**Hand-over note: cat toy for a pet-goods distributor**

The customer sells to people whose cats are alone all day. They want a rechargeable two-wheeled robot that drives itself about the floor and dangles a feather lure from a thin wand. They expect 60,000 a year. It is a cheap product, so cost matters in every piece.

What they need:

- With the wand off, it packs into 110 × 75 × 75 mm. In use with its own lure, the wand's tip stands 150 to 185 mm above the floor.
- Aim at 175 g; 220 g is the limit.
- However the cat leaves it, it comes upright by itself. Owners tie on other lures, so it must still do so with 3 g more at the tip.
- At least 0.5 m/s in fast play, on hard floors and carpet of up to 5 mm pile. In slow play it turns away from a pale wall without touching it. In fast play it may bump.
- Two hours of play, and a recharge within three hours from a 5 V micro-USB cable. The plug's moulding may measure up to 10.6 × 8.5 mm.
- A cat lands on it: take 100 N straight down on the body.
- The owner changes a worn wand by hand, without a tool, but it must stay in against a 15 N tug.
- Coloured light on both sides, a different colour on each.
- One button for everything.
- It lives indoors among cat hair, which must not wind into the drive. The cat must not reach any wire.

The maker is a toy moulder who presses plastic and rubber in-house and buys in motors and electronics. Assembly is by hand at a bench. Every side action on a mould has to be argued for.

**Design reasoning**

## What the cat and the carton ask

Three needs pull against each other: come upright by itself, carry a tall wand, stay light. A lure hung 127 mm above the axle has a long lever. Each extra 3 g costs 0.003 × 9.81 × 127 = 3.7 mN m of righting moment.

The load cases are:

- **Landing:** 100 N on the body, 50 N to each wheel.
- **Slow-play stop:** at 90 rpm on 65 mm tyres it runs at 0.31 m/s. Stopping in 150 mm takes 0.31² / (2 × 0.15) = 0.32 m/s².
- **Blow on a wheel's side:** it must not go into a motor.

## A body that hangs between its wheels

| Question | Chosen | Alternative | Why it loses |
|---|---|---|---|
| What takes the drive's reaction? | Body hangs from the axle as a pendulum | Tail skid | It drags through 5 mm pile, and stops the rocking that whips the lure |
| Where do the motors lie? | Back to back on the axle | 12 mm lower, geared to the wheels | 20 g lowered gains 2.4 mN m, but the 17 g cell must rise and loses 2.0. It also adds gears |
| What bears the wheels? | Shaft in normal running, body under overload | Shaft alone | 50 N × 13.7 mm / 2.0 mm³ is over 340 MPa in a flatted 3 mm shaft |
| Where is the light? | Fixed boards shining through the hubs | LEDs in the wheels | Slip rings, four contacts a side |
| Where does the body split? | Front and rear halves | Left and right halves | The seam would cut through port and button, and the sensor holes would need side actions |

The wheels are near-hemispheres of 32 mm radius, 98 mm across their domes. The body is 48 mm in diameter at the waist and 52 mm at the rims, which leaves 32.5 − 26 = 6.5 mm to the floor.

## Ballast against the lure

The cell lies flat under the motors and a zinc casting fills the floor beneath it. About 57 g with its centre 19 mm below the axle gives 0.057 × 9.81 × 19 = 10.6 mN m. The cell's own help is roughly used up by the wand and lure, so this is nearly the whole righting moment. With 3 g more on the wand, about 7 mN m remains.

This is where the 175 g aim is lost. The pieces add up to about 200 g. Taking 25 g out of the ballast would cost 4.7 mN m, and with the heavier lure only 2 would be left.

## What the motors may do, and what the weight allows

| Per toy | Torque |
|---|---|
| Slow-play stop: 0.2 kg × 0.32 m/s² × 32.5 mm | 2.1 mN m, plus the wheels' own spin |
| Body's reaction at 30° of pitch: 10.6 × sin 30° | 5.3 mN m |
| Two N20 gearmotors, rated | 2 × 12 mN m |
| The same, stalled | 2 × 50 mN m |

The motors have ample torque; the hanging weight is the limit. Stalled motors would turn the body over, so the controller's program, which isn't in the model yet, must let the speed rise by only 60 rpm a second and fall by about 90, watch a tilt sensor and read the motor current through a shunt. At 180 rpm the toy does π × 0.065 × 3 = 0.61 m/s.

## Keeping 100 N off a 3 mm shaft

Each hub is pressed on a flatted shaft and hangs from eight spokes, 1.6 × 2.4 mm, made springy on purpose. The hub's mouth runs 0.55 mm clear of a raised band on the body, directly over the tyre's crest. An estimated 9 N closes that gap, and the body takes the rest. The shaft then sees about 9 × 13.7 / 2.0 = 62 MPa in its flatted section, where it enters the hub.

Along the axle, the hub's shoulder meets the end wall after 0.25 mm, just as the motor reaches its stop in the carrier. The hub's drum overlaps the body, so hair has a long way round to the shaft.

## Seeing a wall, charging, lighting up

An infrared emitter and receiver look out at axle height through black sleeves that reach the skin, since white ABS would leak light from one to the other. The expected range is 200 mm on a white wall.

The micro-USB socket sits on an upright main board, behind a port in the floor of a recess. The recess is 12 × 7.8 mm at its floor, with walls that open outward. Two props on the clamp back the board when a plug is pushed in. The switch is 26 mm high, and its stem passes between the motors to a button at the rear.

Bought parts are the gearmotors, the FR4 main board and two light boards, an 800 mAh protected cell, connectors, switch, optics, screws, cord and feathers. Leads run from plugs on the main board to motors, cell and light boards. All stay inside the body and none crosses a moving joint. With the wand out, though, its open socket would give a claw a way in towards them, so the rear shell has a shelf 3 mm under the socket's 4 mm bore. It runs from the rear wall to the seam: even a 1 mm pin, slanted as far forward as the bore lets it, lands on it 0.7 mm short of its edge.

## Pieces

| Piece | Material | Process | What that asks of the shape |
|---|---|---|---|
| Front and rear shells | ABS | Injection moulding | 1.6 mm walls, 1° draft on the ends and 0.6° on ribs, everything in line with the draw |
| Carrier, clamp | ABS | Injection moulding | Open upward, so motors drop in |
| Hub | ABS | Injection moulding | Windows where the mould halves shut on each other |
| Dome | PC | Injection moulding | Four small slides for the snap hooks, which save screws and glue |
| Wand socket | ABS | Injection moulding | Two slides for the lugs that lock it into the shell |
| Tyre | Natural rubber | Compression moulding | Bead that strips off the core |
| Button cap | Silicone | Compression moulding | Flange at the parting |
| Ballast | Zinc | Die casting, tumbled | Ears parted at their backs; no flash against the cell |
| Sensor baffle | PP | Injection moulding | Straight stepped bores |
| Wand, then its plug | PA6, TPE | Injection moulding, overmoulding | Wand flat in the parting face |
| Ferrule | ABS | Injection moulding | One core pin; takes glue |
| Foam pad | EVA foam | Die cutting | Flat |

At 60,000 a year each mould's price is spread over many toys, but whether the slides pay has yet to be worked out. Both tyres, both hubs and both domes come from one mould each.

## From face-down shell to feathers

1. Lay the front shell face down; put in the baffle and screw the main board over it.
2. Stick pad and cell on the ballast and hang it by its ears on the lower screw bosses.
3. Drop the motors into the carrier, screw on the clamp, press in the light boards, slide the chassis in and plug up.
4. Put the cap on the switch, press the wand socket into the rear shell, close, and drive four screws.
5. Stretch the tyres on the hubs, press on the wheels, snap in the domes, plug in the wand and tie on the lure.

The body screws lie under the wheels, which go on with about 80 N. That keeps the cell away from cats and children, but changing it means pulling both wheels. That stays open: the distributor has to say whether the toy will be sold in the EU, whose rules ask for cells that the owner can change from February 2027. If so, the owner must be able to pull the wheels and put them back with ordinary tools, since the hubs reach round both shells and hold them shut.

## Check against the brief

| Target | Verdict |
|---|---|
| Packs into 110 × 75 × 75 mm | Met: 98 wide, about 66 in diameter with the tyres stretched |
| Tip 150–185 mm up, own lure | Met: about 164 before the lure draws it down some 3 |
| 175 g aim | Missed: about 200 g. Question to the distributor: is that acceptable, to keep the righting moment? |
| 220 g limit | To be weighed: about 200 g, without the boards' components and solder |
| Comes upright, also with 3 g more | To be tested from every pose and on carpet: the moment is 10.6 mN m, and about 7 with 3 g more |
| 0.5 m/s | Hard floor: met by calculation, 0.61; carpet: to be tested |
| 5 mm pile | 6.5 mm clearance; drag to be tested |
| Turns from a pale wall in slow play | To be tested: 150 mm to stop, 200 mm expected range |
| Two hours of play | Met by calculation: 2.96 Wh / 1.2 W = 2.5 h |
| Recharge within 3 h | To be tested: 0.8 Ah / 0.45 A = 1.8 h, plus the taper |
| Largest plug moulding | To be tested: it stops about 0.4 mm off the recess floor |
| 100 N landing | To be tested on shells and hubs |
| Wand by hand, holds 15 N | To be tested: 20–30 N expected |
| Two colours, one button, wires out of reach | Met: with the wand out a 4 mm hole stands open, but the shelf under it screens the leads |
| Hair | To be tested |
| Cheap | Not costed: pieces, moulds and bench time have to be priced before release |

Weak spots:

- With 3 g more on the wand, its tip sags an estimated 30 mm, the body rests about 14° back, and it gathers speed slowly. The echo is to be heeded only within 15° of level, so it may miss walls. This stays open: a stiffer wand has to be worked out.
- From full speed it needs about 0.6 m to stop, more than it can see, so the tyres are its bumpers, as the brief allows in fast play.
- At 30° of pitch the thrust is only 5.3 / 32.5 = 0.16 N, so it is no climber. Drag on carpet must stay below that, 8% of the toy's weight; if it doesn't, the ballast needs a larger moment.

design.py (build123d, millimetres) builds the pieces and their assembly, and ends with product, the parts list, where each made piece names the folder of its shop programs. Its other words: bodies: what moves as one, the first standing still; joins: how the copies of a body hold; joints: a tree, each at 0 in the pose drawn; flexible: thin and springy; stops: copies that meet at the end of a range; rolls: how it runs on the floor; rocks: how it rocks; cables: drawn only; order: each copy with the way it comes from, and how far; show: about six seconds of the product at work; slack: loose by nature, but captive; along: threaded on before the wire is fixed; flexes: a piece that bends as the hinge; yearly: how many are made in a year; spec: the ratings, loads, sizes and flows of such a product; drives: what moves each axis; tools: tool points with their payload. Part 1 of 2:

FILE: design.py
"""Two-wheeled feather cat toy: a pendulum body between two driven, lit wheels, with a wand and lure on top.
Body pieces have their origin on the axle: X along it, the sensors toward -Y. Wheel pieces have their axis along Z."""
import math
from functools import cache

from build123d import *


DRAFT = 1.0
RIB_DRAFT = 0.6
PLAY = 0.1  # a side, round what a pocket locates
GRIP = 0.2  # by this a soft piece is squeezed
CRUSH, CRUSH_R = 0.1, 0.3  # by this a crush rib is flattened, and its radius
SNUG = 0.01  # the hub's bore is this much under the shaft, so that the wheel runs true
LEAD_IN = 0.3
ROOT_R = 0.5  # where a rib or boss meets its wall

# Tyre; heights run outward from the centre of the wheel's sphere
WHEEL_X, WHEEL_R = 17, 32
AXLE_Z = 32.5
TYRE_WALL, TYRE_STRETCH = 1.8, 0.022  # its inside is moulded this much under its seat
TYRE_INNER, TYRE_OUTER, TYRE_BORE_R = -4.5, 24.7, 27
SHOULDER_Z, SHOULDER_LAND = 2, 0.4
TREADS, TREAD_RIB_R = 15, 0.75
TREAD_RIB = [(-7.5, -0.5, 31.6), (-28, 20, 31.75), (-51, 40, 31.6)]  # longitude, latitude, radius of its centre line
STUDS = [(0, 3.5, 1.5), (-11.5, 14.5, 1.4), (-23.5, 26, 1.2), (-35.5, 37, 1.0)]  # longitude, latitude, ball radius
STUD_HEIGHT = 0.55

# Hub
HUB_R, HUB_WALL, HUB_MOUTH = WHEEL_R - TYRE_WALL, 1.4, -1.5
HUB_COLLAR_Z = 10.7
WEB_Z, WEB_T = 18, 1.6
RING_R = 18.7
SPOKES, SPOKE_T, SPOKE_H = 8, 1.6, 2.4
BOSS_D, BOSS_TO, NOSE_D, NOSE_Z, SHAFT_ROOM = 7.6, 23.5, 5.8, 13.7, 0.8
SHAFT_RIB_L, SHAFT_RIBS_APART = 3, 100
SKIRT_T, SKIRT_NOTCH = 1.2, 7
KEYS, KEY_T = 8, 1.6
KEY_OUTLINE = [(19.3, 19), (19.3, 23.2), (20.2, 22.8), (24.8, 17.8), (24.8, 16)]

# Each wheel is borne by the body: its mouth by the band, its nose by the collar, and along the axle its shoulder and skirt by the end wall
BAND_GAP, COLLAR_GAP, END_FLOAT, SKIRT_GAP = 0.55, 0.15, 0.25, 0.45

# Dome
DOME_R, DOME_SEAT, DOME_WALL = 20, 24.2, 1.6
HOOKS, HOOK_W, HOOK_T, HOOK_X = 4, 4, 1.0, 18.55
HOOK_BARB, HOOK_BARB_LAND, HOOK_NOSE = 0.75, 0.4, 2

# Shells
WALL = 1.6
WAIST_R, RIM_R, FLARE_X, RIM_X = 24, 26, 6.5, 12
DRUM_X, END_X, END_BLEND = 17.5, 32, 2.7
BAND_X, BAND_W, BAND_H = 17, 2, 0.35
LIP_H, LIP_T, LIP_X, LIP_GAP, LIP_ROOT = 1.6, 0.9, 28, 0.1, 3.2
LIP_BREAK_X, LIP_BREAK_W = 6, 5.4
RECESS_Y, RECESS_W, RECESS_LOW, RECESS_HIGH = -16, 12, 7.2, 15
RECESS_SIDE, RECESS_RAMP, RECESS_TOP = 22, 35, 55  # slopes of its walls
RECESS_BLEND = 1.5
USB_Z, PORT_PLAY = 11.2, 0.2
EYE_D, EYE_X = 4, 3
COLLAR_D, WINDOW_D, WINDOW_Z = NOSE_D + 2 * COLLAR_GAP, 12, 12
BULKHEAD_X, BULKHEAD_T, SLOT_PLAY = 23, 1.1, 0.3
WIRE_WAY_Y, WIRE_WAY_Z = 5, 11.3
UPPER_SCREW_Z, LOWER_SCREW_Z = 16, -12
SHELL_SCREWS = [(s * BULKHEAD_X, z) for s in (-1, 1) for z in (UPPER_SCREW_Z, LOWER_SCREW_Z)]
SCREW_D, SCREW_L, SCREW_HEAD_D, SCREW_HEAD_H = 2, 8, 3.8, 1.66
PILOT_MOUTH_D, PILOT_DEPTH, CLEAR_D, SCREW_BOSS_D, CORING_D = 1.65, 8, 2.2, 4.2, 2.2
TUBE_D, TUBE_BORE_D, SPIGOT_H, SCREW_SEAT_Y = 6.6, 4.3, 1, 2.8

# Gearmotor, size N20
MOTOR_W, MOTOR_H, MOTOR_L, GEARBOX_L, MOTOR_FACE_X = 12, 10, 24, 9, 28.5
BUSH_D, BUSH_L, SHAFT_D, SHAFT_FLAT, SHAFT_L = 4, 0.7, 3, 2.5, 10
TERMINAL_Y, TERMINAL_L = 4, 1.5
MOTOR_BACK_X = MOTOR_FACE_X - MOTOR_L

# Carrier and clamp
CARRIER_X, CARRIER_Y, CARRIER_Z = 30.2, 7.5, 6.5
CLAMP_SCREWS = [(-13, 9.2), (13, 9.2)]
BAY_X, BAY_Z, ARCH_Y, ARCH_GAP = 5.2, -2.5, 3, 0.5  # the bay takes the switch and the motors' leads, the arch spans the switch's stem
MOTOR_WIRE_X = 3.5
STOP_T, STOP_H, BRACE_Y = 1.2, 2.2, 1.8
CELL_TAB_W, CELL_TAB_H = 12, 2.8
SPINE_X, SPINE_H, PROP_Z = 21, 2.2, 12
POST_T, POST_H, POST_LAP = 1.2, 6, 1.6

# Cell, size 803035, 37 long with its protection circuit, and its pocket
CELL_L, CELL_W, CELL_T = 37, 30, 8
CELL_PLAY, CELL_SWELL, FENCE_X = 0.7, 1, 14.5
CELL_Z = -CARRIER_Z - CELL_SWELL - CELL_T
PAD_L, PAD_W, PAD_T, PAD_CORNER = 37, 27, 1, 1

# Ballast
BALLAST_Z = CELL_Z - PAD_T + GRIP  # the ridge of its top
BALLAST_GAP, BALLAST_BACK_Y = 0.3, 14
EAR_D, EAR_T, EAR_SEAT_D = 6.6, 3, 6
EARS = [(s * BULKHEAD_X, LOWER_SCREW_Z) for s in (-1, 1)]

# Main board, seen from the front; its origin lies in front of the axle
BOARD_W, BOARD_LOW, BOARD_HIGH, BOARD_T, BOARD_CORNER = 40, -6.3, 18, 1.6, 1.5
BOARD_FRONT_Y = -10.1
BOARD_BACK_Y = BOARD_FRONT_Y + BOARD_T
BOARD_SCREWS = [(-16.6, 8.8), (16.6, 8.8)]
LEG_PITCH, LEG_HOLE_D = 2.54, 0.9
WIRE_PITCH, HEADER_W, HEADER_H, MATED_H, PLUG_DEPTH, PLUG_FRICTION = 1.25, 3.2, 4.2, 5.7, 3, 0.04  # Molex PicoBlade
MOTOR_HEADER, LIGHT_HEADER, CELL_HEADER = (7, 15), (14.5, 15), (10.4, 10.4)
USB_W, USB_T, USB_H, USB_MOUTH_W, USB_MOUTH_T = 7.5, 2.45, 4.9, 6.9, 1.85  # micro-USB B receptacle, Molex 105133
USB_FLARE_W, USB_FLARE_T, USB_FLARE_H = 8, 3, 0.6
USB_LEGS, USB_SLOT_W = [(-2.8, 1.075, 1.2), (2.8, 1.075, 1.2), (0, -1.075, 1.6)], 0.5  # place and length of each leg's slot
SWITCH_Z = 5.9  # between the legs of the socket and those of the lenses
SWITCH_W, SWITCH_BODY_H, SWITCH_H, STEM_D, SWITCH_TRAVEL = 6, 3.6, 26, 3.2, 0.25
LENS_D, LENS_H, LENS_FLANGE_D, LENS_Y = 3, 5.2, 3.8, -15.7  # T-1 package
BAFFLE_Y, BAFFLE_H, BAFFLE_DRAFT, PUPIL_D = -20.5, 6.2, 1.5, 2.5

# Light board
LIGHT_X, LIGHT_W, LIGHT_T, LIGHT_R = 27, 18, 1, 21.6
LIGHT_WIRE_Z, LIGHT_WIRE_PITCH, LIGHT_HOLE_D = 9, 2, 0.8

# Button
BUTTON_W, BUTTON_H, BUTTON_PROUD, BUTTON_SEAT_Y, BUTTON_GAP = 10, 6, 0.8, 16, 0.3
BUTTON_RIM, BUTTON_RIM_T = 1.4, 1.2
BUTTON_RIM_Y = BUTTON_SEAT_Y - 0.7  # the flange stands free, so that the shell never holds the switch down

# Wand socket, plug and wand
LEAN, SEAT_R = 15, 23.2
CAP_D, CAP_SIDE_D, CAP_SIDE_H, CAP_TOP_D, CAP_H = 15, 13.4, 3.5, 6, 5.8
CAP_WALL, NECK_D, NECK_FLATS, SOCKET_BORE, SOCKET_MOUTH = 1.5, 8, 6.8, 4, 4.2
LUG_SPAN, LUG_W, LUG_T = 10.6, 3, 1.3
SOCKET_LOW = -WALL - LIP_GAP - LUG_T
SHELF_Z, SHELF_W, SHELF_T = 15.8, 10, 1  # 0.6 clear of the plug's tip
PLUG_COLLAR_D, PLUG_NOSE_D = 5.4, 3.4
PLUG_COLLAR_H = 2  # its nose stays inside the tyres' circle
PLUG_BEAD, PLUG_BAND, PLUG_TIP, WAND_ROOT = 0.3, 0.8, 2.2, 10
WAND_D, WAND_BENDS = 1.8, [(110, 20), (280, 14)]  # radius and angle of each
TIP_D, TIP_L, TIP_GROOVE, TIP_NECK_D = 2.6, 8.5, (1.8, 3.6), 1.5

# Lure
CORD_D, CORD_L, CORD_ASIDE, LURE_SWING = 1.3, 35, 4, 24
FERRULE_L, FERRULE_D, FERRULE_MOUTH_D, FERRULE_TOP_D, FERRULE_CONE = 15, 9, 7.2, 3.6, 3
FERRULE_BORE, CORD_HOLE_D, QUILL_DEPTH = 5, 1.6, 8
VANE_T, QUILL_W = 0.4, 0.8
VANE = [(0.1, 0), (0.35, 0.72), (0.65, 1), (0.86, 0.68)]  # along it, and how wide there
SPLITS, SPLIT_W, BARB_ANGLE = (0.22, 0.36, 0.5, 0.63, 0.76), 1.6, 24
# Each feather: fan angle, tilt to the back, twist, length, width
ORANGE = [(39, 2, 12, 38, 12), (31, -3, -14, 44, 14), (22, 6, 18, 46, 15), (13, 0, -10, 49, 15), (4, 5, 12, 44, 12), (-5, 1, -6, 50, 7), (44, 8, -15, 27, 9)]
PINK = [(-18, -12, 20, 35, 11), (-8, -17, -12, 41, 13), (4, -13, 14, 37, 13), (18, -20, -16, 29, 12), (34, -22, 12, 23, 10), (-6, -32, 35, 31, 12), (12, -36, -35, 26, 11)]
WHITE = [(-38, 10, -25, 28, 11), (-27, 13, 15, 38, 13), (-14, 18, -14, 43, 14), (4, 21, 16, 45, 14), (19, 16, -12, 54, 14), (50, 26, 20, 22, 10), (-10, 36, 40, 32, 13), (24, 36, -35, 33, 13)]

ABOVE = (Align.CENTER, Align.CENTER, Align.MIN)
BELOW = (Align.CENTER, Align.CENTER, Align.MAX)


def tan(angle):
    return math.tan(math.radians(angle))


def leg(hypotenuse, other):
    return math.sqrt(hypotenuse**2 - other**2)


def on_ball(longitude, latitude, r):
    a, b = math.radians(longitude), math.radians(latitude)
    return Vector(r * math.cos(b) * math.cos(a), r * math.cos(b) * math.sin(a), r * math.sin(b))


def across(y, way):
    """The plane across Y at y, with its normal along way * Y."""
    return Plane(origin=(0, y, 0), x_dir=(-way, 0, 0), z_dir=(0, way, 0))


def pins(spots, y, way, d, length, draft):
    """Round bosses or core pins at spots (x, z), from y along way * Y; they grow by draft."""
    with BuildPart() as part:
        with Locations(*[Plane(origin=(x, y, z), z_dir=(0, way, 0)) for x, z in spots]):
            if draft:
                Cone(d / 2, d / 2 + length * tan(draft), length, align=ABOVE)
            else:
                Cylinder(d / 2, length, align=ABOVE)
    return part.part


def turned(points):
    """A solid about Z from its outline of (radius, height)."""
    with BuildPart() as part:
        with BuildSketch(Plane.XZ):
            with BuildLine():
                Polyline(*points, close=True)
            make_face()
        revolve(axis=Axis.Z)
    return part.part


def crush_rib(length):
    """A thin round rib that stands on the origin and ends in a ramp."""
    return turned([(0, 0), (CRUSH_R, 0), (CRUSH_R, length), (0, length + 4 * CRUSH_R)])


# ---------------------------------------------------------------- wheel


@cache
def hub_keys():
    """The ribs on the hub that drive the tyre"""
    with BuildPart() as key:
        with BuildSketch(Plane.XZ):
            with BuildLine():
                Polyline(*KEY_OUTLINE, close=True)
            make_face()
        extrude(amount=KEY_T, both=True)
        with BuildSketch(Plane.YZ):
            with Locations((0, KEY_OUTLINE[-1][1])):
                Trapezoid(KEY_T, 10, 90 - DRAFT, align=(Align.CENTER, Align.MIN))
        extrude(amount=HUB_R, mode=Mode.INTERSECT)
    return [key.part.rotate(Axis.Z, (k + 0.5) * 360 / KEYS) for k in range(KEYS)]


def hub_seat():
    """Three corners of the face on which the tyre sits: mouth, start of the sphere, web."""
    start = (leg(HUB_R, 1), 1)
    return (start[0] + (1 - HUB_MOUTH) * tan(2), HUB_MOUTH), start, (leg(HUB_R, WEB_Z + WEB_T), WEB_Z + WEB_T)


def make_tyre():
    """The tread has its size on the hub, though stretching adds 0.5 to its radius"""
    mouth, start, web, ring = [(r * (1 - TYRE_STRETCH), z) for r, z in (*hub_seat(), (DOME_R, WEB_Z + WEB_T))]
    lip, shoulder = (leg(WHEEL_R, TYRE_OUTER), TYRE_OUTER), (leg(WHEEL_R, SHOULDER_Z), SHOULDER_Z)
    with BuildPart() as rib:
        with BuildLine() as path:
            ThreePointArc(*[on_ball(*spot) for spot in TREAD_RIB])
        with BuildSketch(Plane(path.line @ 0, x_dir=(path.line % 0).cross(path.line @ 0).cross(path.line % 0) * -1, z_dir=path.line % 0)):
            Circle(TREAD_RIB_R)
        sweep()
    with BuildPart() as tyre:
        with BuildSketch(Plane.XZ):
            with BuildLine():
                crown = RadiusArc(lip, shoulder, WHEEL_R)
                TangentArc(shoulder, (TYRE_BORE_R + SHOULDER_LAND, TYRE_INNER), tangent=crown % 1)
                Polyline((TYRE_BORE_R + SHOULDER_LAND, TYRE_INNER), (TYRE_BORE_R, TYRE_INNER), (TYRE_BORE_R, HUB_MOUTH), mouth, start)
                RadiusArc(web, start, HUB_R)
                Polyline(web, ring, (ring[0], TYRE_OUTER), lip)
            make_face()
        revolve(axis=Axis.Z)
        with PolarLocations(0, TREADS):
            add(rib.part)
        for longitude, latitude, r in STUDS:
            spots = [on_ball(longitude + k * 360 / TREADS, latitude, WHEEL_R + STUD_HEIGHT - r) for k in range(TREADS)]
            with Locations(*[Plane(spot, x_dir=-spot, z_dir=spot.cross(Vector(0, 0, 1))) for spot in spots]):
                Sphere(r)
        add(hub_keys(), mode=Mode.SUBTRACT)
    return tyre.part


def d_section(d, flat):
    """The section of the motor's flatted shaft."""
    with BuildSketch() as section:
        Circle(d / 2)
        with Locations((flat - d / 2, 0)):
            Rectangle(d, d, align=(Align.MIN, Align.CENTER), mode=Mode.SUBTRACT)
    return section.sketch


def hub_skirt():
    """Under the dome's seat, notched for its hooks: a blow on the dome goes through it into the body's end wall."""
    low = END_X + SKIRT_GAP - WHEEL_X
    lean = (WEB_Z - low) * tan(DRAFT)
    with BuildPart() as skirt:
        add(turned([(RING_R, WEB_Z), (RING_R + lean, low), (RING_R + SKIRT_T, low), (RING_R + SKIRT_T + lean, WEB_Z)]))
        with BuildSketch(Plane.XY.offset(WEB_Z)):
            with PolarLocations(RING_R, HOOKS):
                Rectangle(SKIRT_NOTCH, SKIRT_NOTCH)
        extrude(amount=WEB_Z - low, dir=(0, 0, -1), taper=-DRAFT, mode=Mode.SUBTRACT)
    return skirt.part


def make_hub():
    mouth, start, web = hub_seat()
    inner_r, journal_r = HUB_R - HUB_WALL, RIM_R + BAND_H + BAND_GAP
    collar, under_web = (leg(inner_r, HUB_COLLAR_Z), HUB_COLLAR_Z), (leg(inner_r, WEB_Z), WEB_Z)
    ring_top = RING_R + (DOME_SEAT - WEB_Z) * tan(RIB_DRAFT)
    boss_r, nose_r = BOSS_D / 2, NOSE_D / 2
    shoulder, shaft_end = END_X + END_FLOAT - WHEEL_X, MOTOR_FACE_X + SHAFT_L - WHEEL_X
    floor = shaft_end + SHAFT_ROOM
    with BuildPart() as hub:
        with BuildSketch(Plane.XZ) as outline:
            with BuildLine():
                Polyline(start, mouth, (journal_r + LEAD_IN, HUB_MOUTH), (journal_r + 0.01, HUB_MOUTH + LEAD_IN), collar)
                RadiusArc(under_web, collar, inner_r)
                Polyline(under_web, (RING_R, WEB_Z), (ring_top, DOME_SEAT - LEAD_IN), (ring_top + LEAD_IN, DOME_SEAT), (DOME_R - 0.1, DOME_SEAT), (DOME_R, web[1]), web)
                RadiusArc(web, start, HUB_R)
            make_face()
            fillet([outline.vertices().sort_by_distance((*corner, 0))[0] for corner in (under_web, (DOME_R, web[1]))], ROOT_R)
        revolve(axis=Axis.Z)
        # Springy spokes, between which the light passes: 9 N on the tyre lays the mouth on the band, and the shaft gets no more
        with BuildSketch(Plane.XY.offset(WEB_Z)) as star:
            Circle(boss_r)
            with PolarLocations(0, SPOKES, start_angle=180 / SPOKES):
                Rectangle(RING_R + 0.5, SPOKE_T, align=(Align.MIN, Align.CENTER))
            fillet(star.vertices().sort_by_distance((0, 0, 0))[:2 * SPOKES], ROOT_R)
        extrude(amount=SPOKE_H, taper=DRAFT)
        # Boss with its nose and shoulder
        add(turned([(0, NOSE_Z), (nose_r - LEAD_IN, NOSE_Z), (nose_r, NOSE_Z + LEAD_IN), (nose_r, shoulder), (boss_r - 0.05, shoulder), (boss_r, WEB_Z),
                    (boss_r - 0.5, WEB_Z + SPOKE_H), (nose_r, BOSS_TO), (0, BOSS_TO)]))
        add([*hub_keys(), hub_skirt()])
        # Bore for the 3 mm D shaft, which never reaches its floor
        with BuildSketch(Plane.XY.offset(NOSE_Z)):
            add(d_section(SHAFT_D - SNUG, SHAFT_FLAT - SNUG))
        extrude(amount=floor - NOSE_Z, mode=Mode.SUBTRACT)
        # Two crush ribs press the shaft onto the flat, and hold it in the widest bore too; the wheel goes on with about 80 N
        with Locations((0, 0, floor)):
            with PolarLocations(SHAFT_D / 2 - CRUSH + CRUSH_R, 2, start_angle=180 - SHAFT_RIBS_APART / 2, angular_range=SHAFT_RIBS_APART, endpoint=True):
                add(crush_rib(SHAFT_RIB_L), rotation=(180, 0, 0))
        with Locations((0, 0, NOSE_Z)):
            Cone(SHAFT_D / 2 + LEAD_IN, 0.8, 1, align=ABOVE, mode=Mode.SUBTRACT)
    return hub.part


def make_dome():
    inner_r = WHEEL_R - DOME_WALL
    rim, inside = (DOME_R, leg(WHEEL_R, DOME_R)), (leg(inner_r, DOME_SEAT), DOME_SEAT)
    catch, root, back = WEB_Z - PLAY, DOME_SEAT + 1.2, HOOK_X - HOOK_T
    with BuildPart() as hook:
        with BuildSketch(Plane.XZ):
            with BuildLine():
                Polyline((back - 0.15, root), (HOOK_X, root), (HOOK_X, catch), (HOOK_X + HOOK_BARB, catch), (HOOK_X + HOOK_BARB, catch - HOOK_BARB_LAND),
                         (HOOK_X - 0.1, catch - HOOK_NOSE), (back + 0.05, catch - HOOK_NOSE), close=True)
            make_face()
        extrude(amount=HOOK_W, both=True)
        with BuildSketch(Plane.YZ):
            with Locations((0, root)):
                Trapezoid(HOOK_W + 0.2, 10, 90 - DRAFT, rotation=180, align=(Align.CENTER, Align.MIN))
        extrude(amount=DOME_R, mode=Mode.INTERSECT)
    with BuildPart() as dome:
        with BuildSketch(Plane.XZ):
            with BuildLine():
                RadiusArc((0, WHEEL_R), rim, WHEEL_R)
                Polyline(rim, (DOME_R, DOME_SEAT), inside)
                RadiusArc((0, inner_r), inside, inner_r)
                Line((0, inner_r), (0, WHEEL_R))
            make_face()
        revolve(axis=Axis.Z)
        with PolarLocations(0, HOOKS):
            add(hook.part)
    return dome.part


# ---------------------------------------------------------------- shells


def drum_outline(inset):
    """Half the body's outline along the axle, as (x, radius), inset from its skin."""
    waist, rim, end = WAIST_R - inset, RIM_R - inset, END_X + 1
    rim_x, end_r = RIM_X + 0.4 * inset, leg(rim, end - DRUM_X)
    with BuildSketch() as outline:
        with BuildLine():
            Line((-FLARE_X, waist), (FLARE_X, waist))
            Polyline((-end, end_r), (-end, 0), (end, 0), (end, end_r))
            for s in (-1, 1):
                TangentArc((s * FLARE_X, waist), (s * rim_x, rim), tangent=(s, 0))
                Line((s * rim_x, rim), (s * DRUM_X, rim))
                TangentArc((s * DRUM_X, rim), (s * end, end_r), tangent=(s, 0))
        make_face()
    return outline.sketch


def wedge(half_width, side, draft, x=0):
    """A slab across the axle that narrows by draft from the seam toward side * Y."""
    depth = RIM_R + 2
    far = half_width - depth * tan(draft)
    with BuildPart() as slab:
        with BuildSketch():
            with BuildLine():
                Polyline((x - half_width, 0), (x + half_width, 0), (x + far, side * depth), (x - far, side * depth), close=True)
            make_face()
        extrude(amount=depth, both=True)
    return slab.part


def off_seam(edges, by=1):
    """Those of the edges that are curved and lie away from the seam."""
    return edges.filter_by(GeomType.LINE, reverse=True).filter_by(lambda edge: abs(edge.center().Y) > by)


@cache
def drum(side, inset):
    """The solid half of the body on side * Y, inset from its skin."""
    with BuildPart() as half:
        with BuildSketch(Plane.XZ):
            add(drum_outline(inset))
        revolve(axis=Axis((0, 0, 0), (-side, 0, 0)), revolution_arc=180)
        add(wedge(END_X - inset, side, DRAFT), mode=Mode.INTERSECT)
        fillet(off_seam(half.edges(Select.NEW)), END_BLEND - inset)
    return half.part


def bands(side):
    """The journals round which the hubs' mouths run, straight over the tyres' crests; they carry a pouncing cat"""
    with BuildPart() as rings:
        with BuildSketch(Plane.XZ):
            with Locations((-BAND_X, RIM_R), (BAND_X, RIM_R)):
                Trapezoid(BAND_W + 4 * BAND_H, 2 * BAND_H, 45)
        revolve(axis=Axis((0, 0, 0), (-side, 0, 0)), revolution_arc=180)
    return rings.part


@cache
def recess(grow):
    """The pocket that takes the USB plug's moulding, grown by a wall."""
    side, low, high = (grow * tan(45 - slope / 2) for slope in (RECESS_SIDE, RECESS_RAMP, RECESS_TOP))
    with BuildPart() as pocket:
        for out, corner in ((0, 1.2), (11 + grow, 2.5)):
            z0, z1 = RECESS_LOW - low - out * tan(RECESS_RAMP), RECESS_HIGH + high + out * tan(RECESS_TOP)
            with BuildSketch(across(RECESS_Y + grow - out, -1)):
                with Locations((0, (z0 + z1) / 2)):
                    RectangleRounded(RECESS_W + 2 * (side + out * tan(RECESS_SIDE)), z1 - z0, corner + grow / 2)
        loft(ruled=True)
        fillet(pocket.faces().sort_by(Axis.Y)[-1].edges(), 1)
    return pocket.part


def bulkheads(side):
    """The two cross walls that hold the carrier, let the wires through and end over the ballast"""
    with BuildPart() as walls:
        for s in (-1, 1):
            add(wedge(BULKHEAD_T / 2, side, -RIB_DRAFT, s * BULKHEAD_X))
        with BuildSketch(Plane.YZ):
            seat = CARRIER_Z + PLAY / 2
            windows = [(CARRIER_Y + PLAY / 2, -seat, seat), (WIRE_WAY_Y, 0, WIRE_WAY_Z), (RIM_R + 2, -RIM_R - 2, BALLAST_Z)]
            for depth, low, high in windows + [(EAR_T, BALLAST_Z, 0)] * (side < 0):
                root, mouth = side * depth, depth * tan(RIB_DRAFT)
                with BuildLine():
                    Polyline((0, low - mouth - LEAD_IN), (side * LEAD_IN, low - mouth), (root, low), (root, high), (side * LEAD_IN, high + mouth), (0, high + mouth + LEAD_IN), close=True)
                make_face()
        extrude(amount=END_X, both=True, mode=Mode.SUBTRACT)
    return walls.part


def cell_fences(side):
    """Two ribs that are the side of the cell's pocket"""
    with BuildPart() as ribs:
        with BuildSketch(across(side * (CELL_W / 2 + CELL_PLAY), side)):
            with Locations((0, CELL_Z + CELL_T / 2)), GridLocations(2 * FENCE_X, 0, 2, 1):
                Rectangle(BULKHEAD_T, CELL_T - 2)
        extrude(amount=RIM_R - CELL_W / 2, taper=-RIB_DRAFT)
    return ribs.part


def lip(gap):
    """The lip along the seam, which grows out of the wall's inside, or with a gap its rebate"""
    root, inside = (0, WALL + LIP_T) if gap else (LIP_ROOT, 2 * LIP_T)
    with BuildPart() as ring:
        with BuildSketch(Plane.XZ.offset(root)):
            add(drum_outline(LIP_T - gap / 2))
            Rectangle(2 * (LIP_X + gap), 4 * RIM_R, mode=Mode.INTERSECT)
        extrude(amount=root + LIP_H + gap, dir=(0, 1, 0))
        with BuildSketch(Plane.XZ.offset(root)):
            add(drum_outline(inside))
        extrude(amount=RIM_R, dir=(0, 1, tan(RIB_DRAFT)), mode=Mode.SUBTRACT)
        split(bisect_by=Plane.XY.offset(LIP_T))
        mirror(about=Plane.XY)
        # It breaks off beside the wand socket's neck, so that the wall under the facet stays whole
        with GridLocations(2 * LIP_BREAK_X, 0, 2, 1):
            Box(LIP_BREAK_W - 2 * gap, 2 * LIP_H, RIM_R, align=(Align.CENTER, Align.MIN, Align.MIN), mode=Mode.SUBTRACT)
    return ring.part


@cache
def end_openings():
    """In each end wall: the collar in which the hub's nose runs and the window for the light"""
    with BuildPart() as holes:
        with BuildSketch(Plane.YZ.offset(END_X - WALL - 1), Plane.YZ.offset(-END_X - 1)):
            Circle(COLLAR_D / 2)
            with Locations((0, WINDOW_Z)):
                Circle(WINDOW_D / 2)
        extrude(amount=WALL + 2)
    return holes.part


@cache
def front_corings():
    """The screw bosses are cored out from outside, under the wheels"""
    return [pins(SHELL_SCREWS, SPIGOT_H - PILOT_DEPTH - 1.2, -1, CORING_D, RIM_R, RIB_DRAFT),
            pins(BOARD_SCREWS, BOARD_FRONT_Y - PILOT_DEPTH - 1.2, -1, CORING_D, RIM_R / 2, RIB_DRAFT)]


def usb_section(width, thickness):
    """A micro-USB B outline, its bevelled corners down."""
    with BuildSketch() as section:
        Rectangle(width, thickness)
        chamfer(section.vertices().group_by(Axis.Y)[0], 0.42 * thickness)
        fillet(section.vertices().group_by(Axis.Y)[-1], 0.2 * thickness)
    return section.sketch


@cache
def front_skin():
    """The solid front half with its recess."""
    with BuildPart() as skin:
        add(drum(-1, 0))
        add(recess(0), mode=Mode.SUBTRACT)
        fillet(skin.edges(Select.NEW), RECESS_BLEND)
    return skin.part


def make_front_shell():
    nose = BAFFLE_H - 2 * (BOARD_FRONT_Y - BAFFLE_Y) * tan(BAFFLE_DRAFT) + 2 * PLAY
    with BuildPart() as room:
        add(drum(-1, WALL))
        add([bulkheads(-1), pins(SHELL_SCREWS, SPIGOT_H, -1, SCREW_BOSS_D, RIM_R, RIB_DRAFT), pins(EARS, -EAR_T, -1, EAR_SEAT_D, RIM_R, RIB_DRAFT),
             pins(BOARD_SCREWS, BOARD_FRONT_Y, -1, SCREW_BOSS_D, RIM_R, RIB_DRAFT)], mode=Mode.SUBTRACT)
        fillet(off_seam(room.edges(Select.NEW), EAR_T + 1), ROOT_R)
        add([recess(WALL), cell_fences(-1)], mode=Mode.SUBTRACT)
        # Room for the baffle's nose, and a rib between the holes on which it rests
        with BuildSketch(across(BAFFLE_Y, 1)):
            SlotCenterToCenter(2 * EYE_X, nose)
        extrude(amount=4, taper=-2 * BAFFLE_DRAFT)
        with BuildSketch(across(BAFFLE_Y, -1)):
            Rectangle(BULKHEAD_T, BAFFLE_H)
        extrude(amount=WAIST_R + BAFFLE_Y, taper=-DRAFT, mode=Mode.SUBTRACT)
        # Pocket with a lead-in for the flared mouth of the USB socket
        with BuildSketch(across(BOARD_FRONT_Y - USB_H - PORT_PLAY, 1)):
            with Locations((0, USB_Z)):
                RectangleRounded(USB_FLARE_W + 2 * SLOT_PLAY, USB_FLARE_T + 2 * SLOT_PLAY, LEAD_IN)
        extrude(amount=WALL, taper=-20)
    with BuildPart() as shell:
        add(front_skin())
        add(room.part, mode=Mode.SUBTRACT)
        add([lip(0), bands(-1)])
        add(pins(SHELL_SCREWS, 0, 1, SCREW_BOSS_D - 0.1, SPIGOT_H, -10))
        add(end_openings(), mode=Mode.SUBTRACT)
        add(pins(SHELL_SCREWS, SPIGOT_H, -1, PILOT_MOUTH_D, PILOT_DEPTH, -RIB_DRAFT), mode=Mode.SUBTRACT)
        add(pins(BOARD_SCREWS, BOARD_FRONT_Y, -1, PILOT_MOUTH_D, PILOT_DEPTH, -RIB_DRAFT), mode=Mode.SUBTRACT)
        add(front_corings(), mode=Mode.SUBTRACT)
        # Holes for the baffle's sleeves, and the port for a micro-USB B plug
        add(pins([(-EYE_X, 0), (EYE_X, 0)], BAFFLE_Y, -1, EYE_D + 2 * PLAY, 4, 0), mode=Mode.SUBTRACT)
        with BuildSketch(across(RECESS_Y + WALL, -1)):
            with Locations((0, USB_Z)):
                add(usb_section(USB_MOUTH_W + 2 * PORT_PLAY, USB_MOUTH_T + 2 * PORT_PLAY))
        extrude(amount=WALL, mode=Mode.SUBTRACT)
    return shell.part


SEAT = Plane((Rot(-LEAN, 0, 0) * Pos(0, 0, SEAT_R)))


@cache
def socket_notch():
    """The wand socket's neck slides into this notch from the seam"""
    r, x = NECK_D / 2 + PLAY, NECK_FLATS / 2 + PLAY
    with BuildPart() as notch:
        with BuildSketch(SEAT.offset(-WALL - 1)):
            with BuildLine():
                ThreePointArc((x, leg(r, x)), (0, r), (-x, leg(r, x)))
                Polyline((-x, leg(r, x)), (-x - 0.15, -2 * r), (x + 0.15, -2 * r), (x, leg(r, x)))
            make_face()
        extrude(amount=WALL + 2)
    return notch.part


@cache
def socket_facet(sink):
    """The flat on the waist on which the wand socket sits."""
    with BuildPart() as facet:
        with BuildSketch(SEAT.offset(-sink)):
            Rectangle(CAP_D, 2 * CAP_D)
        extrude(amount=4, taper=-45)
    return facet.part


@cache
def rear_bores():
    """The screws' counterbores and the button's hole"""
    with BuildPart() as bores:
        add(pins(SHELL_SCREWS, SCREW_SEAT_Y, 1, TUBE_BORE_D, RIM_R, RIB_DRAFT))
        with BuildSketch(across(BUTTON_SEAT_Y, 1)):
            with Locations((0, SWITCH_Z)):
                SlotOverall(BUTTON_W + 2 * BUTTON_GAP, BUTTON_H + 2 * BUTTON_GAP)
        extrude(amount=RIM_R - BUTTON_SEAT_Y, taper=-RIB_DRAFT)
    return bores.part


def make_rear_shell():
    with BuildPart() as room:
        add(drum(1, WALL))
        add([bulkheads(1), pins(SHELL_SCREWS, 0, 1, TUBE_D, RIM_R, RIB_DRAFT)], mode=Mode.SUBTRACT)
        fillet(off_seam(room.edges(Select.NEW)), ROOT_R)
        add([socket_facet(WALL), cell_fences(1)], mode=Mode.SUBTRACT)
        # Shelf under the wand socket, which keeps claws off the leads while the wand is out
        with BuildSketch(across(0, 1)):
            with Locations((0, SHELF_Z)):
                Rectangle(SHELF_W, SHELF_T)
        extrude(amount=RIM_R, taper=-RIB_DRAFT, mode=Mode.SUBTRACT)
        # Sleeve that guides the button
        with BuildSketch(across(BUTTON_SEAT_Y, 1)):
            with Locations((0, SWITCH_Z)):
                SlotOverall(BUTTON_W + 2 * BUTTON_RIM, BUTTON_H + 2 * BUTTON_RIM)
        extrude(amount=RIM_R - BUTTON_SEAT_Y, taper=-RIB_DRAFT, mode=Mode.SUBTRACT)
    with BuildPart() as shell:
        add([drum(1, 0), bands(1)])
        add(socket_facet(0), mode=Mode.SUBTRACT)
        add(room.part, mode=Mode.SUBTRACT)
        add([lip(LIP_GAP), end_openings(), socket_notch(), rear_bores()], mode=Mode.SUBTRACT)
        add(pins(SHELL_SCREWS, 0, 1, SCREW_BOSS_D + 0.1, SPIGOT_H, -10), mode=Mode.SUBTRACT)
        add(pins(SHELL_SCREWS, 0, 1, CLEAR_D, SCREW_SEAT_Y, 0), mode=Mode.SUBTRACT)
    return shell.part


def make_button_cap():
    """Silicone, on the switch's stem"""
    with BuildPart() as cap:
        with BuildSketch(across(BUTTON_RIM_Y, 1)):
            with Locations((0, SWITCH_Z)):
                SlotOverall(BUTTON_W, BUTTON_H)
        extrude(amount=RIM_R - BUTTON_RIM_Y, taper=RIB_DRAFT)
        Cylinder(WAIST_R + BUTTON_PROUD, 2 * BUTTON_W, rotation=(0, 90, 0), mode=Mode.INTERSECT)
        fillet(cap.faces().sort_by(Axis.Y)[-1].edges(), ROOT_R)
        with BuildSketch(across(BUTTON_RIM_Y, -1)):
            with Locations((0, SWITCH_Z)):
                SlotOverall(BUTTON_W + 2 * BUTTON_RIM, BUTTON_H + 2 * BUTTON_RIM)
        extrude(amount=BUTTON_RIM_T)
        add(pins([(0, SWITCH_Z)], BOARD_BACK_Y + SWITCH_H, -1, STEM_D - 2 * GRIP, SWITCH_H, 0), mode=Mode.SUBTRACT)
    return cap.part


# ---------------------------------------------------------------- chassis


@cache
def bush_notches():
    """The U in each end of the carrier, in which the gearbox's bush lies."""
    r = BUSH_D / 2 + PLAY
    with BuildPart() as notches:
        with BuildSketch(Plane.YZ.offset(MOTOR_FACE_X - 1), Plane.YZ.offset(-CARRIER_X - 1)):
            with BuildLine():
                ThreePointArc((-r, 0), (0, -r), (r, 0))
                Polyline((r, 0), (r + 0.1, CARRIER_Z), (-r - 0.1, CARRIER_Z), (-r, 0))
            make_face()
        extrude(amount=CARRIER_X - MOTOR_FACE_X + 2)
    return notches.part


@cache
def carrier_notches():
    """In front for the switch and the lenses' legs, behind for the switch's stem."""
    half = STEM_D / 2 + ARCH_GAP
    with BuildPart() as notches:
        with BuildSketch(Plane.XY.offset(BAY_Z)):
            with Locations((0, -CARRIER_Y)):
                Rectangle(2 * BAY_X, CARRIER_Y)
        extrude(amount=MOTOR_H, taper=-DRAFT)
        with BuildSketch(Plane.XY.offset(SWITCH_Z - half)):
            with Locations((0, CARRIER_Y)):
                Rectangle(2 * half, CARRIER_Y)
        extrude(amount=MOTOR_H, taper=-DRAFT)
    return notches.part


def make_carrier():
    top, floor, pilot = MOTOR_H / 2, -MOTOR_H / 2, MOTOR_H
    with BuildPart() as carrier:
        with BuildSketch(Plane.XY.offset(top)):
            RectangleRounded(2 * CARRIER_X, 2 * CARRIER_Y, 1)
        extrude(amount=-top - CARRIER_Z, taper=RIB_DRAFT)
        with Locations(*[(x, y, top) for x, y in CLAMP_SCREWS]):
            Cone(SCREW_BOSS_D / 2, SCREW_BOSS_D / 2 + (top + CARRIER_Z) * tan(RIB_DRAFT), top + CARRIER_Z, align=BELOW)
            Cone(PILOT_MOUTH_D / 2 - pilot * tan(RIB_DRAFT), PILOT_MOUTH_D / 2, pilot, align=BELOW, mode=Mode.SUBTRACT)
        # Pocket for two N20 gearmotors, back to back
        with BuildSketch(Plane.XY.offset(floor)):
            Rectangle(2 * (MOTOR_FACE_X + PLAY), MOTOR_W + 2 * PLAY)
        extrude(amount=MOTOR_H, taper=-RIB_DRAFT, mode=Mode.SUBTRACT)
        chamfer(carrier.faces().sort_by(Axis.Z)[-1].inner_wires().sort_by(SortBy.LENGTH)[-1].edges(), LEAD_IN)
        add([bush_notches(), carrier_notches()], mode=Mode.SUBTRACT)
        # Stops behind the motors, braced against each other for pressing the wheels on; a motor reaches its stop only as the hub's shoulder meets the body
        with Locations((0, 0, floor)), GridLocations(2 * (MOTOR_BACK_X - END_FLOAT) - STOP_T, 0, 2, 1):
            Box(STOP_T, MOTOR_W + 1, STOP_H, align=ABOVE)
        with Locations((0, 0, floor)), GridLocations(0, 2 * BRACE_Y, 1, 2):
            Box(2 * MOTOR_BACK_X - STOP_T, STOP_T, STOP_H, align=ABOVE)
        # Tabs that are the ends of the cell's pocket, bevelled to pass the cell
        with BuildSketch(Plane.XY.offset(-CARRIER_Z)) as tabs:
            with GridLocations(CELL_L + 2 * CELL_PLAY + STOP_T, 0, 2, 1):
                Rectangle(STOP_T, CELL_TAB_W)
            chamfer(tabs.vertices().sort_by_distance((0, 0, 0))[:4], STOP_T / 2)
        extrude(amount=CELL_TAB_H, dir=(0, 0, -1))
    return carrier.part


def make_clamp():
    under, post_x = MOTOR_H / 2, LIGHT_X + LIGHT_T / 2
    slot_w, slot_l = LIGHT_T + 2 * PLAY, LIGHT_W + SLOT_PLAY
    post_w, post_y = slot_w + 2 * POST_T, slot_l / 2 + POST_T
    plate, tunnel = CARRIER_Z - under, STEM_D / 2 + ARCH_GAP
    with BuildPart() as clamp:
        with BuildSketch(Plane.XY.offset(under)):
            RectangleRounded(2 * CARRIER_X, 2 * CARRIER_Y, 0.5)
            with GridLocations(2 * post_x, 0, 2, 1):
                Rectangle(post_w, 2 * post_y)
            with Locations(*CLAMP_SCREWS):
                Circle(TUBE_D / 2 - 0.5)
                Circle(CLEAR_D / 2, mode=Mode.SUBTRACT)
            # The motors' leads, with their plugs on, are laid into these bays from the side
            with GridLocations(0, 2 * CARRIER_Y, 1, 2):
                Rectangle(2 * BAY_X, 2 * (CARRIER_Y - ARCH_Y), mode=Mode.SUBTRACT)
        extrude(amount=plate)
        with Locations((0, 0, CARRIER_Z)):
            Box(2 * SPINE_X, STOP_T, SPINE_H, align=ABOVE)
        # Arch over the switch's stem
        with BuildSketch(Plane.XZ):
            with Locations((0, SWITCH_Z)):
                Circle(tunnel + plate)
            with Locations((0, under)):
                Rectangle(2 * BAY_X, 2 * BAY_X, align=(Align.CENTER, Align.MIN), mode=Mode.INTERSECT)
        extrude(amount=ARCH_Y, both=True)
        with BuildSketch(Plane.XZ):
            with Locations((0, SWITCH_Z - tunnel)):
                SlotCenterToCenter(2 * tunnel, 2 * tunnel, rotation=90)
        extrude(amount=ARCH_Y, both=True, mode=Mode.SUBTRACT)
        # Two props back the main board on either side of the USB socket
        with BuildPart(mode=Mode.PRIVATE) as props:
            with BuildSketch(Plane.XY.offset(under)):
                with Locations((0, BOARD_BACK_Y)), GridLocations(2 * BAY_X + STOP_T, 0, 2, 1):
                    Rectangle(STOP_T, -BOARD_BACK_Y, align=(Align.CENTER, Align.MIN))
            extrude(amount=PROP_Z - under, taper=RIB_DRAFT)
            chamfer(props.edges().filter_by(Axis.X).group_by(Axis.Z)[-1].group_by(Axis.Y)[-1], PROP_Z - CARRIER_Z - SPINE_H)
        add(props.part)
        # Slotted posts for the light boards, with crush ribs that hold them
        with BuildSketch(Plane.XY.offset(CARRIER_Z)):
            with GridLocations(2 * post_x, 2 * post_y - POST_T - POST_LAP, 2, 2):
                Rectangle(post_w, POST_T + POST_LAP)
            with GridLocations(2 * post_x, 0, 2, 1):
                Rectangle(slot_w, slot_l, mode=Mode.SUBTRACT)
        extrude(amount=POST_H, taper=RIB_DRAFT)
        with Locations((0, 0, CARRIER_Z)), GridLocations(2 * post_x, slot_l - 1.2 * POST_LAP, 2, 2), GridLocations(LIGHT_T + 2 * (CRUSH_R - CRUSH), 0, 2, 1):
            add(crush_rib(POST_H - 2))
        # Tongues that close the carrier's notches over the bushes
        with Locations((0, 0, under)), GridLocations(2 * (MOTOR_FACE_X + PLAY) + STOP_T, 0, 2, 1):
            Box(STOP_T, BUSH_D, under - BUSH_D / 2 - PLAY, align=BELOW)
    return clamp.part


def make_gearmotor():
    """N20 case: can, open gearbox and front bush; the shaft points along +Z."""
    with BuildPart() as motor:
        with BuildSketch(Plane.XY.offset(-MOTOR_L)):
            Circle(MOTOR_W / 2)
            Rectangle(MOTOR_H, 2 * MOTOR_W, mode=Mode.INTERSECT)
        extrude(amount=MOTOR_L - GEARBOX_L)
        for z, thickness in ((-GEARBOX_L, 1), (-4.8, 0.6), (-1, 1)):
            with Locations((0, 0, z)):
                Box(MOTOR_H, MOTOR_W, thickness, align=ABOVE)
        with Locations((3.7, 4.7, 0), (-3.7, -4.7, 0)):
            Cylinder(1.1, GEARBOX_L, align=BELOW)
        # Idler wheels with their pinions
        for x, y, z, d in ((-1.8, 2.7, -7.6, 5.6), (1.8, -2.7, -6.7, 5.6), (-1.8, 2.7, -5.8, 5.6), (2.6, -3.6, -4.0, 4.4)):
            with Locations((x, y, z)):
                Cylinder(d / 2, 0.6, align=ABOVE)
        with Locations((-1.8, 2.7, -GEARBOX_L), (1.8, -2.7, -GEARBOX_L)):
            Cylinder(1, 4.5, align=ABOVE)
        with Locations((2.6, -3.6, 0)):
            Cylinder(0.9, 4.5, align=BELOW)
        Cylinder(BUSH_D / 2, BUSH_L, align=ABOVE)
        with Locations((0, 0, -MOTOR_L)):
            Cylinder(2.4, 1, align=BELOW)
            with GridLocations(0, 2 * TERMINAL_Y, 1, 2):
                Box(1.5, 0.3, TERMINAL_L, align=BELOW)
        with Locations((0, 0, -4.8)):
            Cylinder(SHAFT_D / 2 + 0.02, SHAFT_L, align=ABOVE, mode=Mode.SUBTRACT)
    return motor.part


def make_output_shaft():
    """N20 output: last wheel and D shaft."""
    with BuildPart() as shaft:
        with Locations((0, 0, -4.7)):
            Cylinder(SHAFT_D / 2, 5.7, align=ABOVE)
        with Locations((0, 0, -3.2)):
            Cylinder(3.4, 2.1, align=ABOVE)
        extrude(d_section(SHAFT_D, SHAFT_FLAT), amount=SHAFT_L)
        chamfer(shaft.edges().group_by(Axis.Z)[-1], LEAD_IN)
    return shaft.part


def make_cell():
    with BuildPart() as cell:
        Box(CELL_L, CELL_W, CELL_T, align=ABOVE)
        fillet(cell.edges().filter_by(Axis.X), 2)
    return cell.part


def make_foam_pad():
    with BuildPart() as pad:
        with BuildSketch():
            RectangleRounded(PAD_L, PAD_W, PAD_CORNER)
        extrude(amount=PAD_T)
    return pad.part


def make_ballast():
    """It fills the floor of the body, and hangs by two ears on the lower screw bosses, where the shells clamp it.
    It is cut short at the back, to balance the wand's lean."""
    front = RIM_R
    with BuildPart() as ballast:
        add([drum(side, WALL + BALLAST_GAP) for side in (-1, 1)])
        with BuildSketch(Plane.YZ):
            Polygon((0, BALLAST_Z), (-front, BALLAST_Z - front * tan(DRAFT)), (-front, -RIM_R), (BALLAST_BACK_Y, -RIM_R), (BALLAST_BACK_Y, BALLAST_Z - BALLAST_BACK_Y * tan(DRAFT)), align=None)
        extrude(amount=END_X, both=True, mode=Mode.INTERSECT)
        with BuildSketch(across(0, -1)):
            with Locations(*EARS):
                Circle(EAR_D / 2)
                Rectangle(EAR_D, LOWER_SCREW_Z - BALLAST_Z + 1, align=(Align.CENTER, Align.MAX))
        extrude(amount=EAR_T, taper=2 * DRAFT)
        add(pins(EARS, 0, -1, SCREW_BOSS_D + 2 * PLAY, EAR_T, 3 * DRAFT), mode=Mode.SUBTRACT)
    return ballast.part


def make_screw():
    """Pan-head tapping screw with a cross recess."""
    r, head = SCREW_D / 2, SCREW_HEAD_D / 2
    with BuildPart() as screw:
        add(turned([(0, -SCREW_L), (0.2, -SCREW_L), (r, 0.8 * SCREW_D - SCREW_L), (r, 0), (head, 0), (head, 0.96), (1.3, SCREW_HEAD_H), (0, SCREW_HEAD_H)]))
        with Locations((0, 0, SCREW_HEAD_H)), PolarLocations(0, 2, angular_range=180):
            Box(2, 0.5, 0.9, align=BELOW, mode=Mode.SUBTRACT)
    return screw.part


# ---------------------------------------------------------------- electrics


def make_main_board():
    with BuildPart() as board:
        with BuildSketch():
            with Locations((0, (BOARD_LOW + BOARD_HIGH) / 2)):
                RectangleRounded(BOARD_W, BOARD_HIGH - BOARD_LOW, BOARD_CORNER)
            with Locations(*BOARD_SCREWS):
                Circle(CLEAR_D / 2, mode=Mode.SUBTRACT)
            with GridLocations(2 * EYE_X, 0, 2, 1), GridLocations(0, LEG_PITCH, 1, 2):
                Circle(LEG_HOLE_D / 2, mode=Mode.SUBTRACT)
            for x, y, length in USB_LEGS:
                with Locations((x, USB_Z + y)):
                    SlotOverall(length, USB_SLOT_W, mode=Mode.SUBTRACT)
        extrude(amount=BOARD_T)
    return board.part


def make_light_board():
    """Its origin lies on the axle; the shell keeps its round top from rising out of the slots."""
    with BuildPart() as board:
        with BuildSketch():
            Circle(LIGHT_R)
            with Locations((0, CARRIER_Z)):
                Rectangle(LIGHT_W, LIGHT_R, align=(Align.CENTER, Align.MIN), mode=Mode.INTERSECT)
            with Locations((0, LIGHT_WIRE_Z)), GridLocations(LIGHT_WIRE_PITCH, 0, 4, 1):
                Circle(LIGHT_HOLE_D / 2, mode=Mode.SUBTRACT)
        extrude(amount=LIGHT_T)
    return board.part


def make_usb_socket():
    with BuildPart() as socket:
        extrude(usb_section(USB_W, USB_T), amount=USB_H, dir=(0, 0, 1))
        with BuildSketch(Plane.XY.offset(USB_H)):
            add(usb_section(USB_FLARE_W, USB_FLARE_T))
        extrude(amount=USB_FLARE_H, dir=(0, 0, -1))
        for x, y, length in USB_LEGS:
            with Locations((x, y)):
                Box(length - USB_SLOT_W, USB_SLOT_W / 2, BOARD_T, align=BELOW)
        with BuildSketch(Plane.XY.offset(USB_H)):
            add(usb_section(USB_MOUTH_W, USB_MOUTH_T))
            with Locations((0, 0.3)):
                Rectangle(5, 0.6, mode=Mode.SUBTRACT)
        extrude(amount=3.5, dir=(0, 0, -1), mode=Mode.SUBTRACT)
    return socket.part


def make_lens():
    """Infrared emitter or receiver, standing on its legs."""
    with BuildPart() as lens:
        Cylinder(LENS_D / 2, LENS_H, align=ABOVE)
        fillet(lens.edges().sort_by(Axis.Z)[-1], LENS_D / 2 - 0.1)
        Cylinder(LENS_FLANGE_D / 2, 1, align=ABOVE)
        with GridLocations(0, LEG_PITCH, 1, 2):
            Box(0.6, 0.6, BOARD_BACK_Y + 0.8 - LENS_Y, align=BELOW)
    return lens.part


def make_baffle():
    """Black; its two sleeves come out flush with the skin, so that no light strays through the white shell."""
    length, step = BOARD_FRONT_Y - BAFFLE_Y, BOARD_FRONT_Y - LENS_Y + 1 + PLAY
    wide, bore, pupil, end = LENS_FLANGE_D / 2 + PLAY, LENS_D / 2 + PLAY, PUPIL_D / 2, WAIST_R + BOARD_FRONT_Y + 1
    foot = wide + step * tan(RIB_DRAFT)
    with BuildPart() as baffle:
        with BuildSketch():
            SlotCenterToCenter(2 * EYE_X, BAFFLE_H)
        extrude(amount=length, taper=BAFFLE_DRAFT)
        with Locations((0, 0, length)), GridLocations(2 * EYE_X, 0, 2, 1):
            Cone(EYE_D / 2, EYE_D / 2 - (end - length) * tan(RIB_DRAFT), end - length, align=ABOVE)
        add(across(BOARD_FRONT_Y, -1).to_local_coords(front_skin()), mode=Mode.INTERSECT)
        with GridLocations(2 * EYE_X, 0, 2, 1):
            add(turned([(0, 0), (foot + LEAD_IN, 0), (foot, LEAD_IN), (wide, step), (bore + 0.05, step + LEAD_IN), (bore, length - 0.5), (pupil, length),
                        (pupil - (end - length) * tan(RIB_DRAFT), end), (0, end)]), mode=Mode.SUBTRACT)
    return baffle.part


def make_switch():
    with BuildPart() as switch:
        Box(SWITCH_W, SWITCH_W, SWITCH_BODY_H, align=ABOVE)
        with GridLocations(0, 4.5, 1, 2):
            Box(9, 0.7, 0.3, align=ABOVE)
        with Locations((0, 0, 1)):
            Cylinder(STEM_D / 2 + 0.6, 1 + SWITCH_TRAVEL, align=ABOVE, mode=Mode.SUBTRACT)
            Cylinder(STEM_D / 2 + PLAY, SWITCH_BODY_H, align=ABOVE, mode=Mode.SUBTRACT)
    return switch.part


def make_switch_stem():
    with BuildPart() as stem:
        with Locations((0, 0, 1 + SWITCH_TRAVEL)):
            Cylinder(STEM_D / 2 + 0.5, 1, align=ABOVE)
            Cylinder(STEM_D / 2, SWITCH_H - 1 - SWITCH_TRAVEL, align=ABOVE)
        chamfer(stem.edges().sort_by(Axis.Z)[-1], LEAD_IN)
    return stem.part


def plug_section(ways, less):
    """The plug's nose, with a key on one side."""
    with BuildSketch() as section:
        Rectangle((ways - 1) * WIRE_PITCH + 2 - less, HEADER_W - 1 - less)
        Rectangle(1, HEADER_W / 2, align=(Align.CENTER, Align.MIN))
    return section.sketch


def make_plug(ways):
    with BuildPart() as plug:
        with BuildSketch(Plane.XY.offset(HEADER_H)):
            add(plug_section(ways, 0))
        extrude(amount=-PLUG_DEPTH)
        with Locations((0, 0, HEADER_H)):
            Box((ways - 1) * WIRE_PITCH + 3, HEADER_W, MATED_H - HEADER_H, align=ABOVE)
    return plug.part


def make_header(ways):
    with BuildPart() as header:
        Box((ways - 1) * WIRE_PITCH + 3, HEADER_W, HEADER_H, align=ABOVE)
        with BuildSketch(Plane.XY.offset(HEADER_H)):
            add(plug_section(ways, PLUG_FRICTION))
        extrude(amount=-PLUG_DEPTH, mode=Mode.SUBTRACT)
    return header.part

# ---------------------------------------------------------------- wand and lure


def socket_hollow():
    """The inside of the socket's cap, to the middle of its wall."""
    skin = CAP_WALL / 2
    return turned([(0, 0), (CAP_D / 2 - skin, 0), (CAP_SIDE_D / 2 - skin, CAP_SIDE_H - 0.4), (CAP_TOP_D / 2, CAP_H - skin), (0, CAP_H - skin)])


def make_wand_socket():
    """Its origin lies on the shell's facet; the shell's wall lies between its cap and its two lugs."""
    cap, side, top = CAP_D / 2, CAP_SIDE_D / 2, CAP_TOP_D / 2
    with BuildPart() as socket:
        with BuildSketch(Plane.XZ) as outline:
            with BuildLine():
                Polyline((cap, 0), (side, CAP_SIDE_H), (top, CAP_H), (0, CAP_H), (0, CAP_H - CAP_WALL), (top - 0.4, CAP_H - CAP_WALL),
                         (side - CAP_WALL + 0.2, CAP_SIDE_H - 1), (cap - CAP_WALL, 0), close=True)
            make_face()
            fillet(outline.vertices().filter_by_position(Axis.Y, CAP_SIDE_H - 0.1, CAP_SIDE_H + 0.1), CAP_WALL)
            fillet(outline.vertices().filter_by_position(Axis.Y, CAP_SIDE_H - 1.1, CAP_SIDE_H - 0.9).sort_by(Axis.X)[0], ROOT_R)
        revolve(axis=Axis.Z)
        # Neck with two flats, a rib over each lug, and the lugs
        with BuildSketch(Plane.XY.offset(SOCKET_LOW)):
            Circle(NECK_D / 2 - PLAY)
            Rectangle(NECK_FLATS - PLAY, NECK_D, mode=Mode.INTERSECT)
        extrude(amount=CAP_SIDE_H + 0.8 - SOCKET_LOW, taper=-RIB_DRAFT)
        with BuildSketch(Plane.YZ):
            Trapezoid(LUG_W, CAP_H, 90 + DRAFT, align=(Align.CENTER, Align.MIN))
        add(extrude(amount=cap, both=True, mode=Mode.PRIVATE) & socket_hollow())
        with Locations((0, 0, SOCKET_LOW)):
            Box(LUG_SPAN, LUG_W, LUG_T, align=ABOVE)
            # A crush rib on each flat holds it in the notch until the shells are shut
            with GridLocations(NECK_FLATS + 2 * (PLAY + CRUSH - CRUSH_R) + 0.1, 0, 2, 1):
                Cylinder(CRUSH_R, -SOCKET_LOW, align=ABOVE)
        with Locations((0, 0, CAP_H)):
            Cone(SOCKET_BORE / 2, SOCKET_MOUTH / 2, CAP_H - SOCKET_LOW, align=BELOW, mode=Mode.SUBTRACT)
            Cone(SOCKET_BORE / 2, SOCKET_MOUTH / 2 + LEAD_IN, 2 * LEAD_IN, align=BELOW, mode=Mode.SUBTRACT)
    return socket.part


def wand_path():
    """From the plug's nose to the foot of the tip."""
    with BuildLine(Plane.XZ) as path:
        start, heading = Vector(0, 0), 0
        for radius, angle in WAND_BENDS:
            centre = start + Vector(-radius, 0).rotate(Axis.Z, heading)
            CenterArc((centre.X, centre.Y), radius, heading, angle)
            heading += angle
            start = centre + Vector(radius, 0).rotate(Axis.Z, heading)
    return path.wire()


WAND_TIP = Pos(wand_path() @ 1) * Rot(0, -sum(angle for _, angle in WAND_BENDS), 0)


@cache
def wand_root():
    """The end that the plug is moulded over, with a bead to anchor it"""
    r = WAND_D / 2
    return turned([(0, 0), (r, 0), (r, -3), (r + 0.35, -3.5), (r + 0.35, -4.5), (r, -5), (r, -WAND_ROOT), (0, -WAND_ROOT)])


def make_wand():
    r, tip, neck = WAND_D / 2, TIP_D / 2, TIP_NECK_D / 2
    low, high = TIP_GROOVE
    with BuildPart() as bead:
        with BuildSketch(Plane.XZ):
            with BuildLine():
                Polyline((0, TIP_L), (0, 0), (r, 0), (tip - 0.2, low - 0.5), (neck, low), (neck, high), (tip, high + 0.5), (tip, TIP_L - tip))
                RadiusArc((0, TIP_L), (tip, TIP_L - tip), tip)
            make_face()
        revolve(axis=Axis.Z)
    with BuildPart() as wand:
        with BuildSketch():
            Circle(r)
        sweep(path=wand_path())
        add(wand_root())
        with Locations(WAND_TIP):
            add(bead.part)
    return wand.part


def make_wand_plug():
    """Its origin is the wand's; a band under its collar grips against turning, and its bead clicks out under the socket."""
    r, band, shoulder = SOCKET_BORE / 2, (SOCKET_MOUTH + GRIP) / 2, -PLUG_COLLAR_H
    catch = shoulder - CAP_H + SOCKET_LOW
    with BuildPart() as plug:
        add(turned([(0, 0), (PLUG_NOSE_D / 2, 0), (PLUG_COLLAR_D / 2, shoulder + 1), (PLUG_COLLAR_D / 2, shoulder), (band, shoulder), (band, shoulder - PLUG_BAND),
                    (r, shoulder - PLUG_BAND - 1), (r, catch), (r + PLUG_BEAD, catch - PLUG_BEAD), (r - 0.5, catch - PLUG_TIP), (0, catch - PLUG_TIP)]))
        add(wand_root(), mode=Mode.SUBTRACT)
    return plug.part


def make_ferrule():
    """Its origin is the cord's hole; the knot lies under its cone."""
    hole, bore = CORD_HOLE_D / 2, FERRULE_BORE / 2
    with BuildPart() as ferrule:
        with BuildSketch(Plane.XZ):
            with BuildLine():
                Polyline((hole, 0), (FERRULE_TOP_D / 2, 0), (FERRULE_D / 2, -FERRULE_CONE + 0.5), (FERRULE_D / 2, -FERRULE_CONE), (FERRULE_D / 2 - 0.1, -FERRULE_L / 2),
                         (FERRULE_MOUTH_D / 2, -FERRULE_L), (bore + 0.06, -FERRULE_L), (bore - 0.06, -FERRULE_CONE - 0.5), (hole, -1.8), close=True)
            make_face()
        revolve(axis=Axis.Z)
    return ferrule.part


def feather(length, width):
    """A vane on its quill, hanging along -Z, with splits between its barbs"""
    with BuildPart() as vane:
        with BuildSketch(Plane.XZ):
            with BuildLine():
                for s in (-1, 1):
                    neck, *edge = [(s * max(wide * width, QUILL_W) / 2, -along * length) for along, wide in VANE]
                    Line((s * QUILL_W / 2, 0), neck)
                    ThreePointArc(neck, *edge[:2])
                    ThreePointArc(*edge[1:], (0, -length))
                Line((-QUILL_W / 2, 0), (QUILL_W / 2, 0))
            make_face()
            for s in (-1, 1):
                with Locations(*[(s * QUILL_W, -(along + 0.04 * s) * length) for along in SPLITS]):
                    Polygon((0, 0), (-SPLIT_W, -length), (SPLIT_W, -length), align=None, rotation=s * BARB_ANGLE, mode=Mode.SUBTRACT)
        extrude(amount=VANE_T / 2, both=True)
    return vane.part


def make_feathers(rows, sector):
    """A bound bunch, whose quills fill a third of the ferrule; its origin is the ferrule's mouth."""
    root = Vector(0.3 * FERRULE_BORE, 0, -0.6).rotate(Axis.Z, sector)
    with BuildPart() as bunch:
        with Locations((0, 0, QUILL_DEPTH)):
            Cylinder(FERRULE_BORE / 2 - PLAY, QUILL_DEPTH + 1.5, arc_size=120, align=(Align.NONE, Align.NONE, Align.MIN), rotation=(180, 0, -sector - 60))
        add([Pos(root) * Rot(tilt, 0, 0) * Rot(0, -fan, 0) * Rot(0, 0, twist) * feather(length, width) for fan, tilt, twist, length, width in rows])
    return bunch.part


# ---------------------------------------------------------------- places

AXLE = Pos(0, 0, AXLE_Z)
SIDES = [AXLE * Rot(0, 0, 180), AXLE]  # left, right
OUTWARD = Rot(0, 90, 0)
WHEELS = [side * Pos(WHEEL_X, 0, 0) * Rot(turn, 0, 0) * OUTWARD for side, turn in zip(SIDES, (90, -90))]
MOTORS = [side * Pos(MOTOR_FACE_X, 0, 0) * OUTWARD for side in SIDES]
SHAFTS = [wheel * Pos(0, 0, MOTOR_FACE_X - WHEEL_X) for wheel in WHEELS]
LIGHTS = [side * Plane.YZ.offset(LIGHT_X).location for side in SIDES]
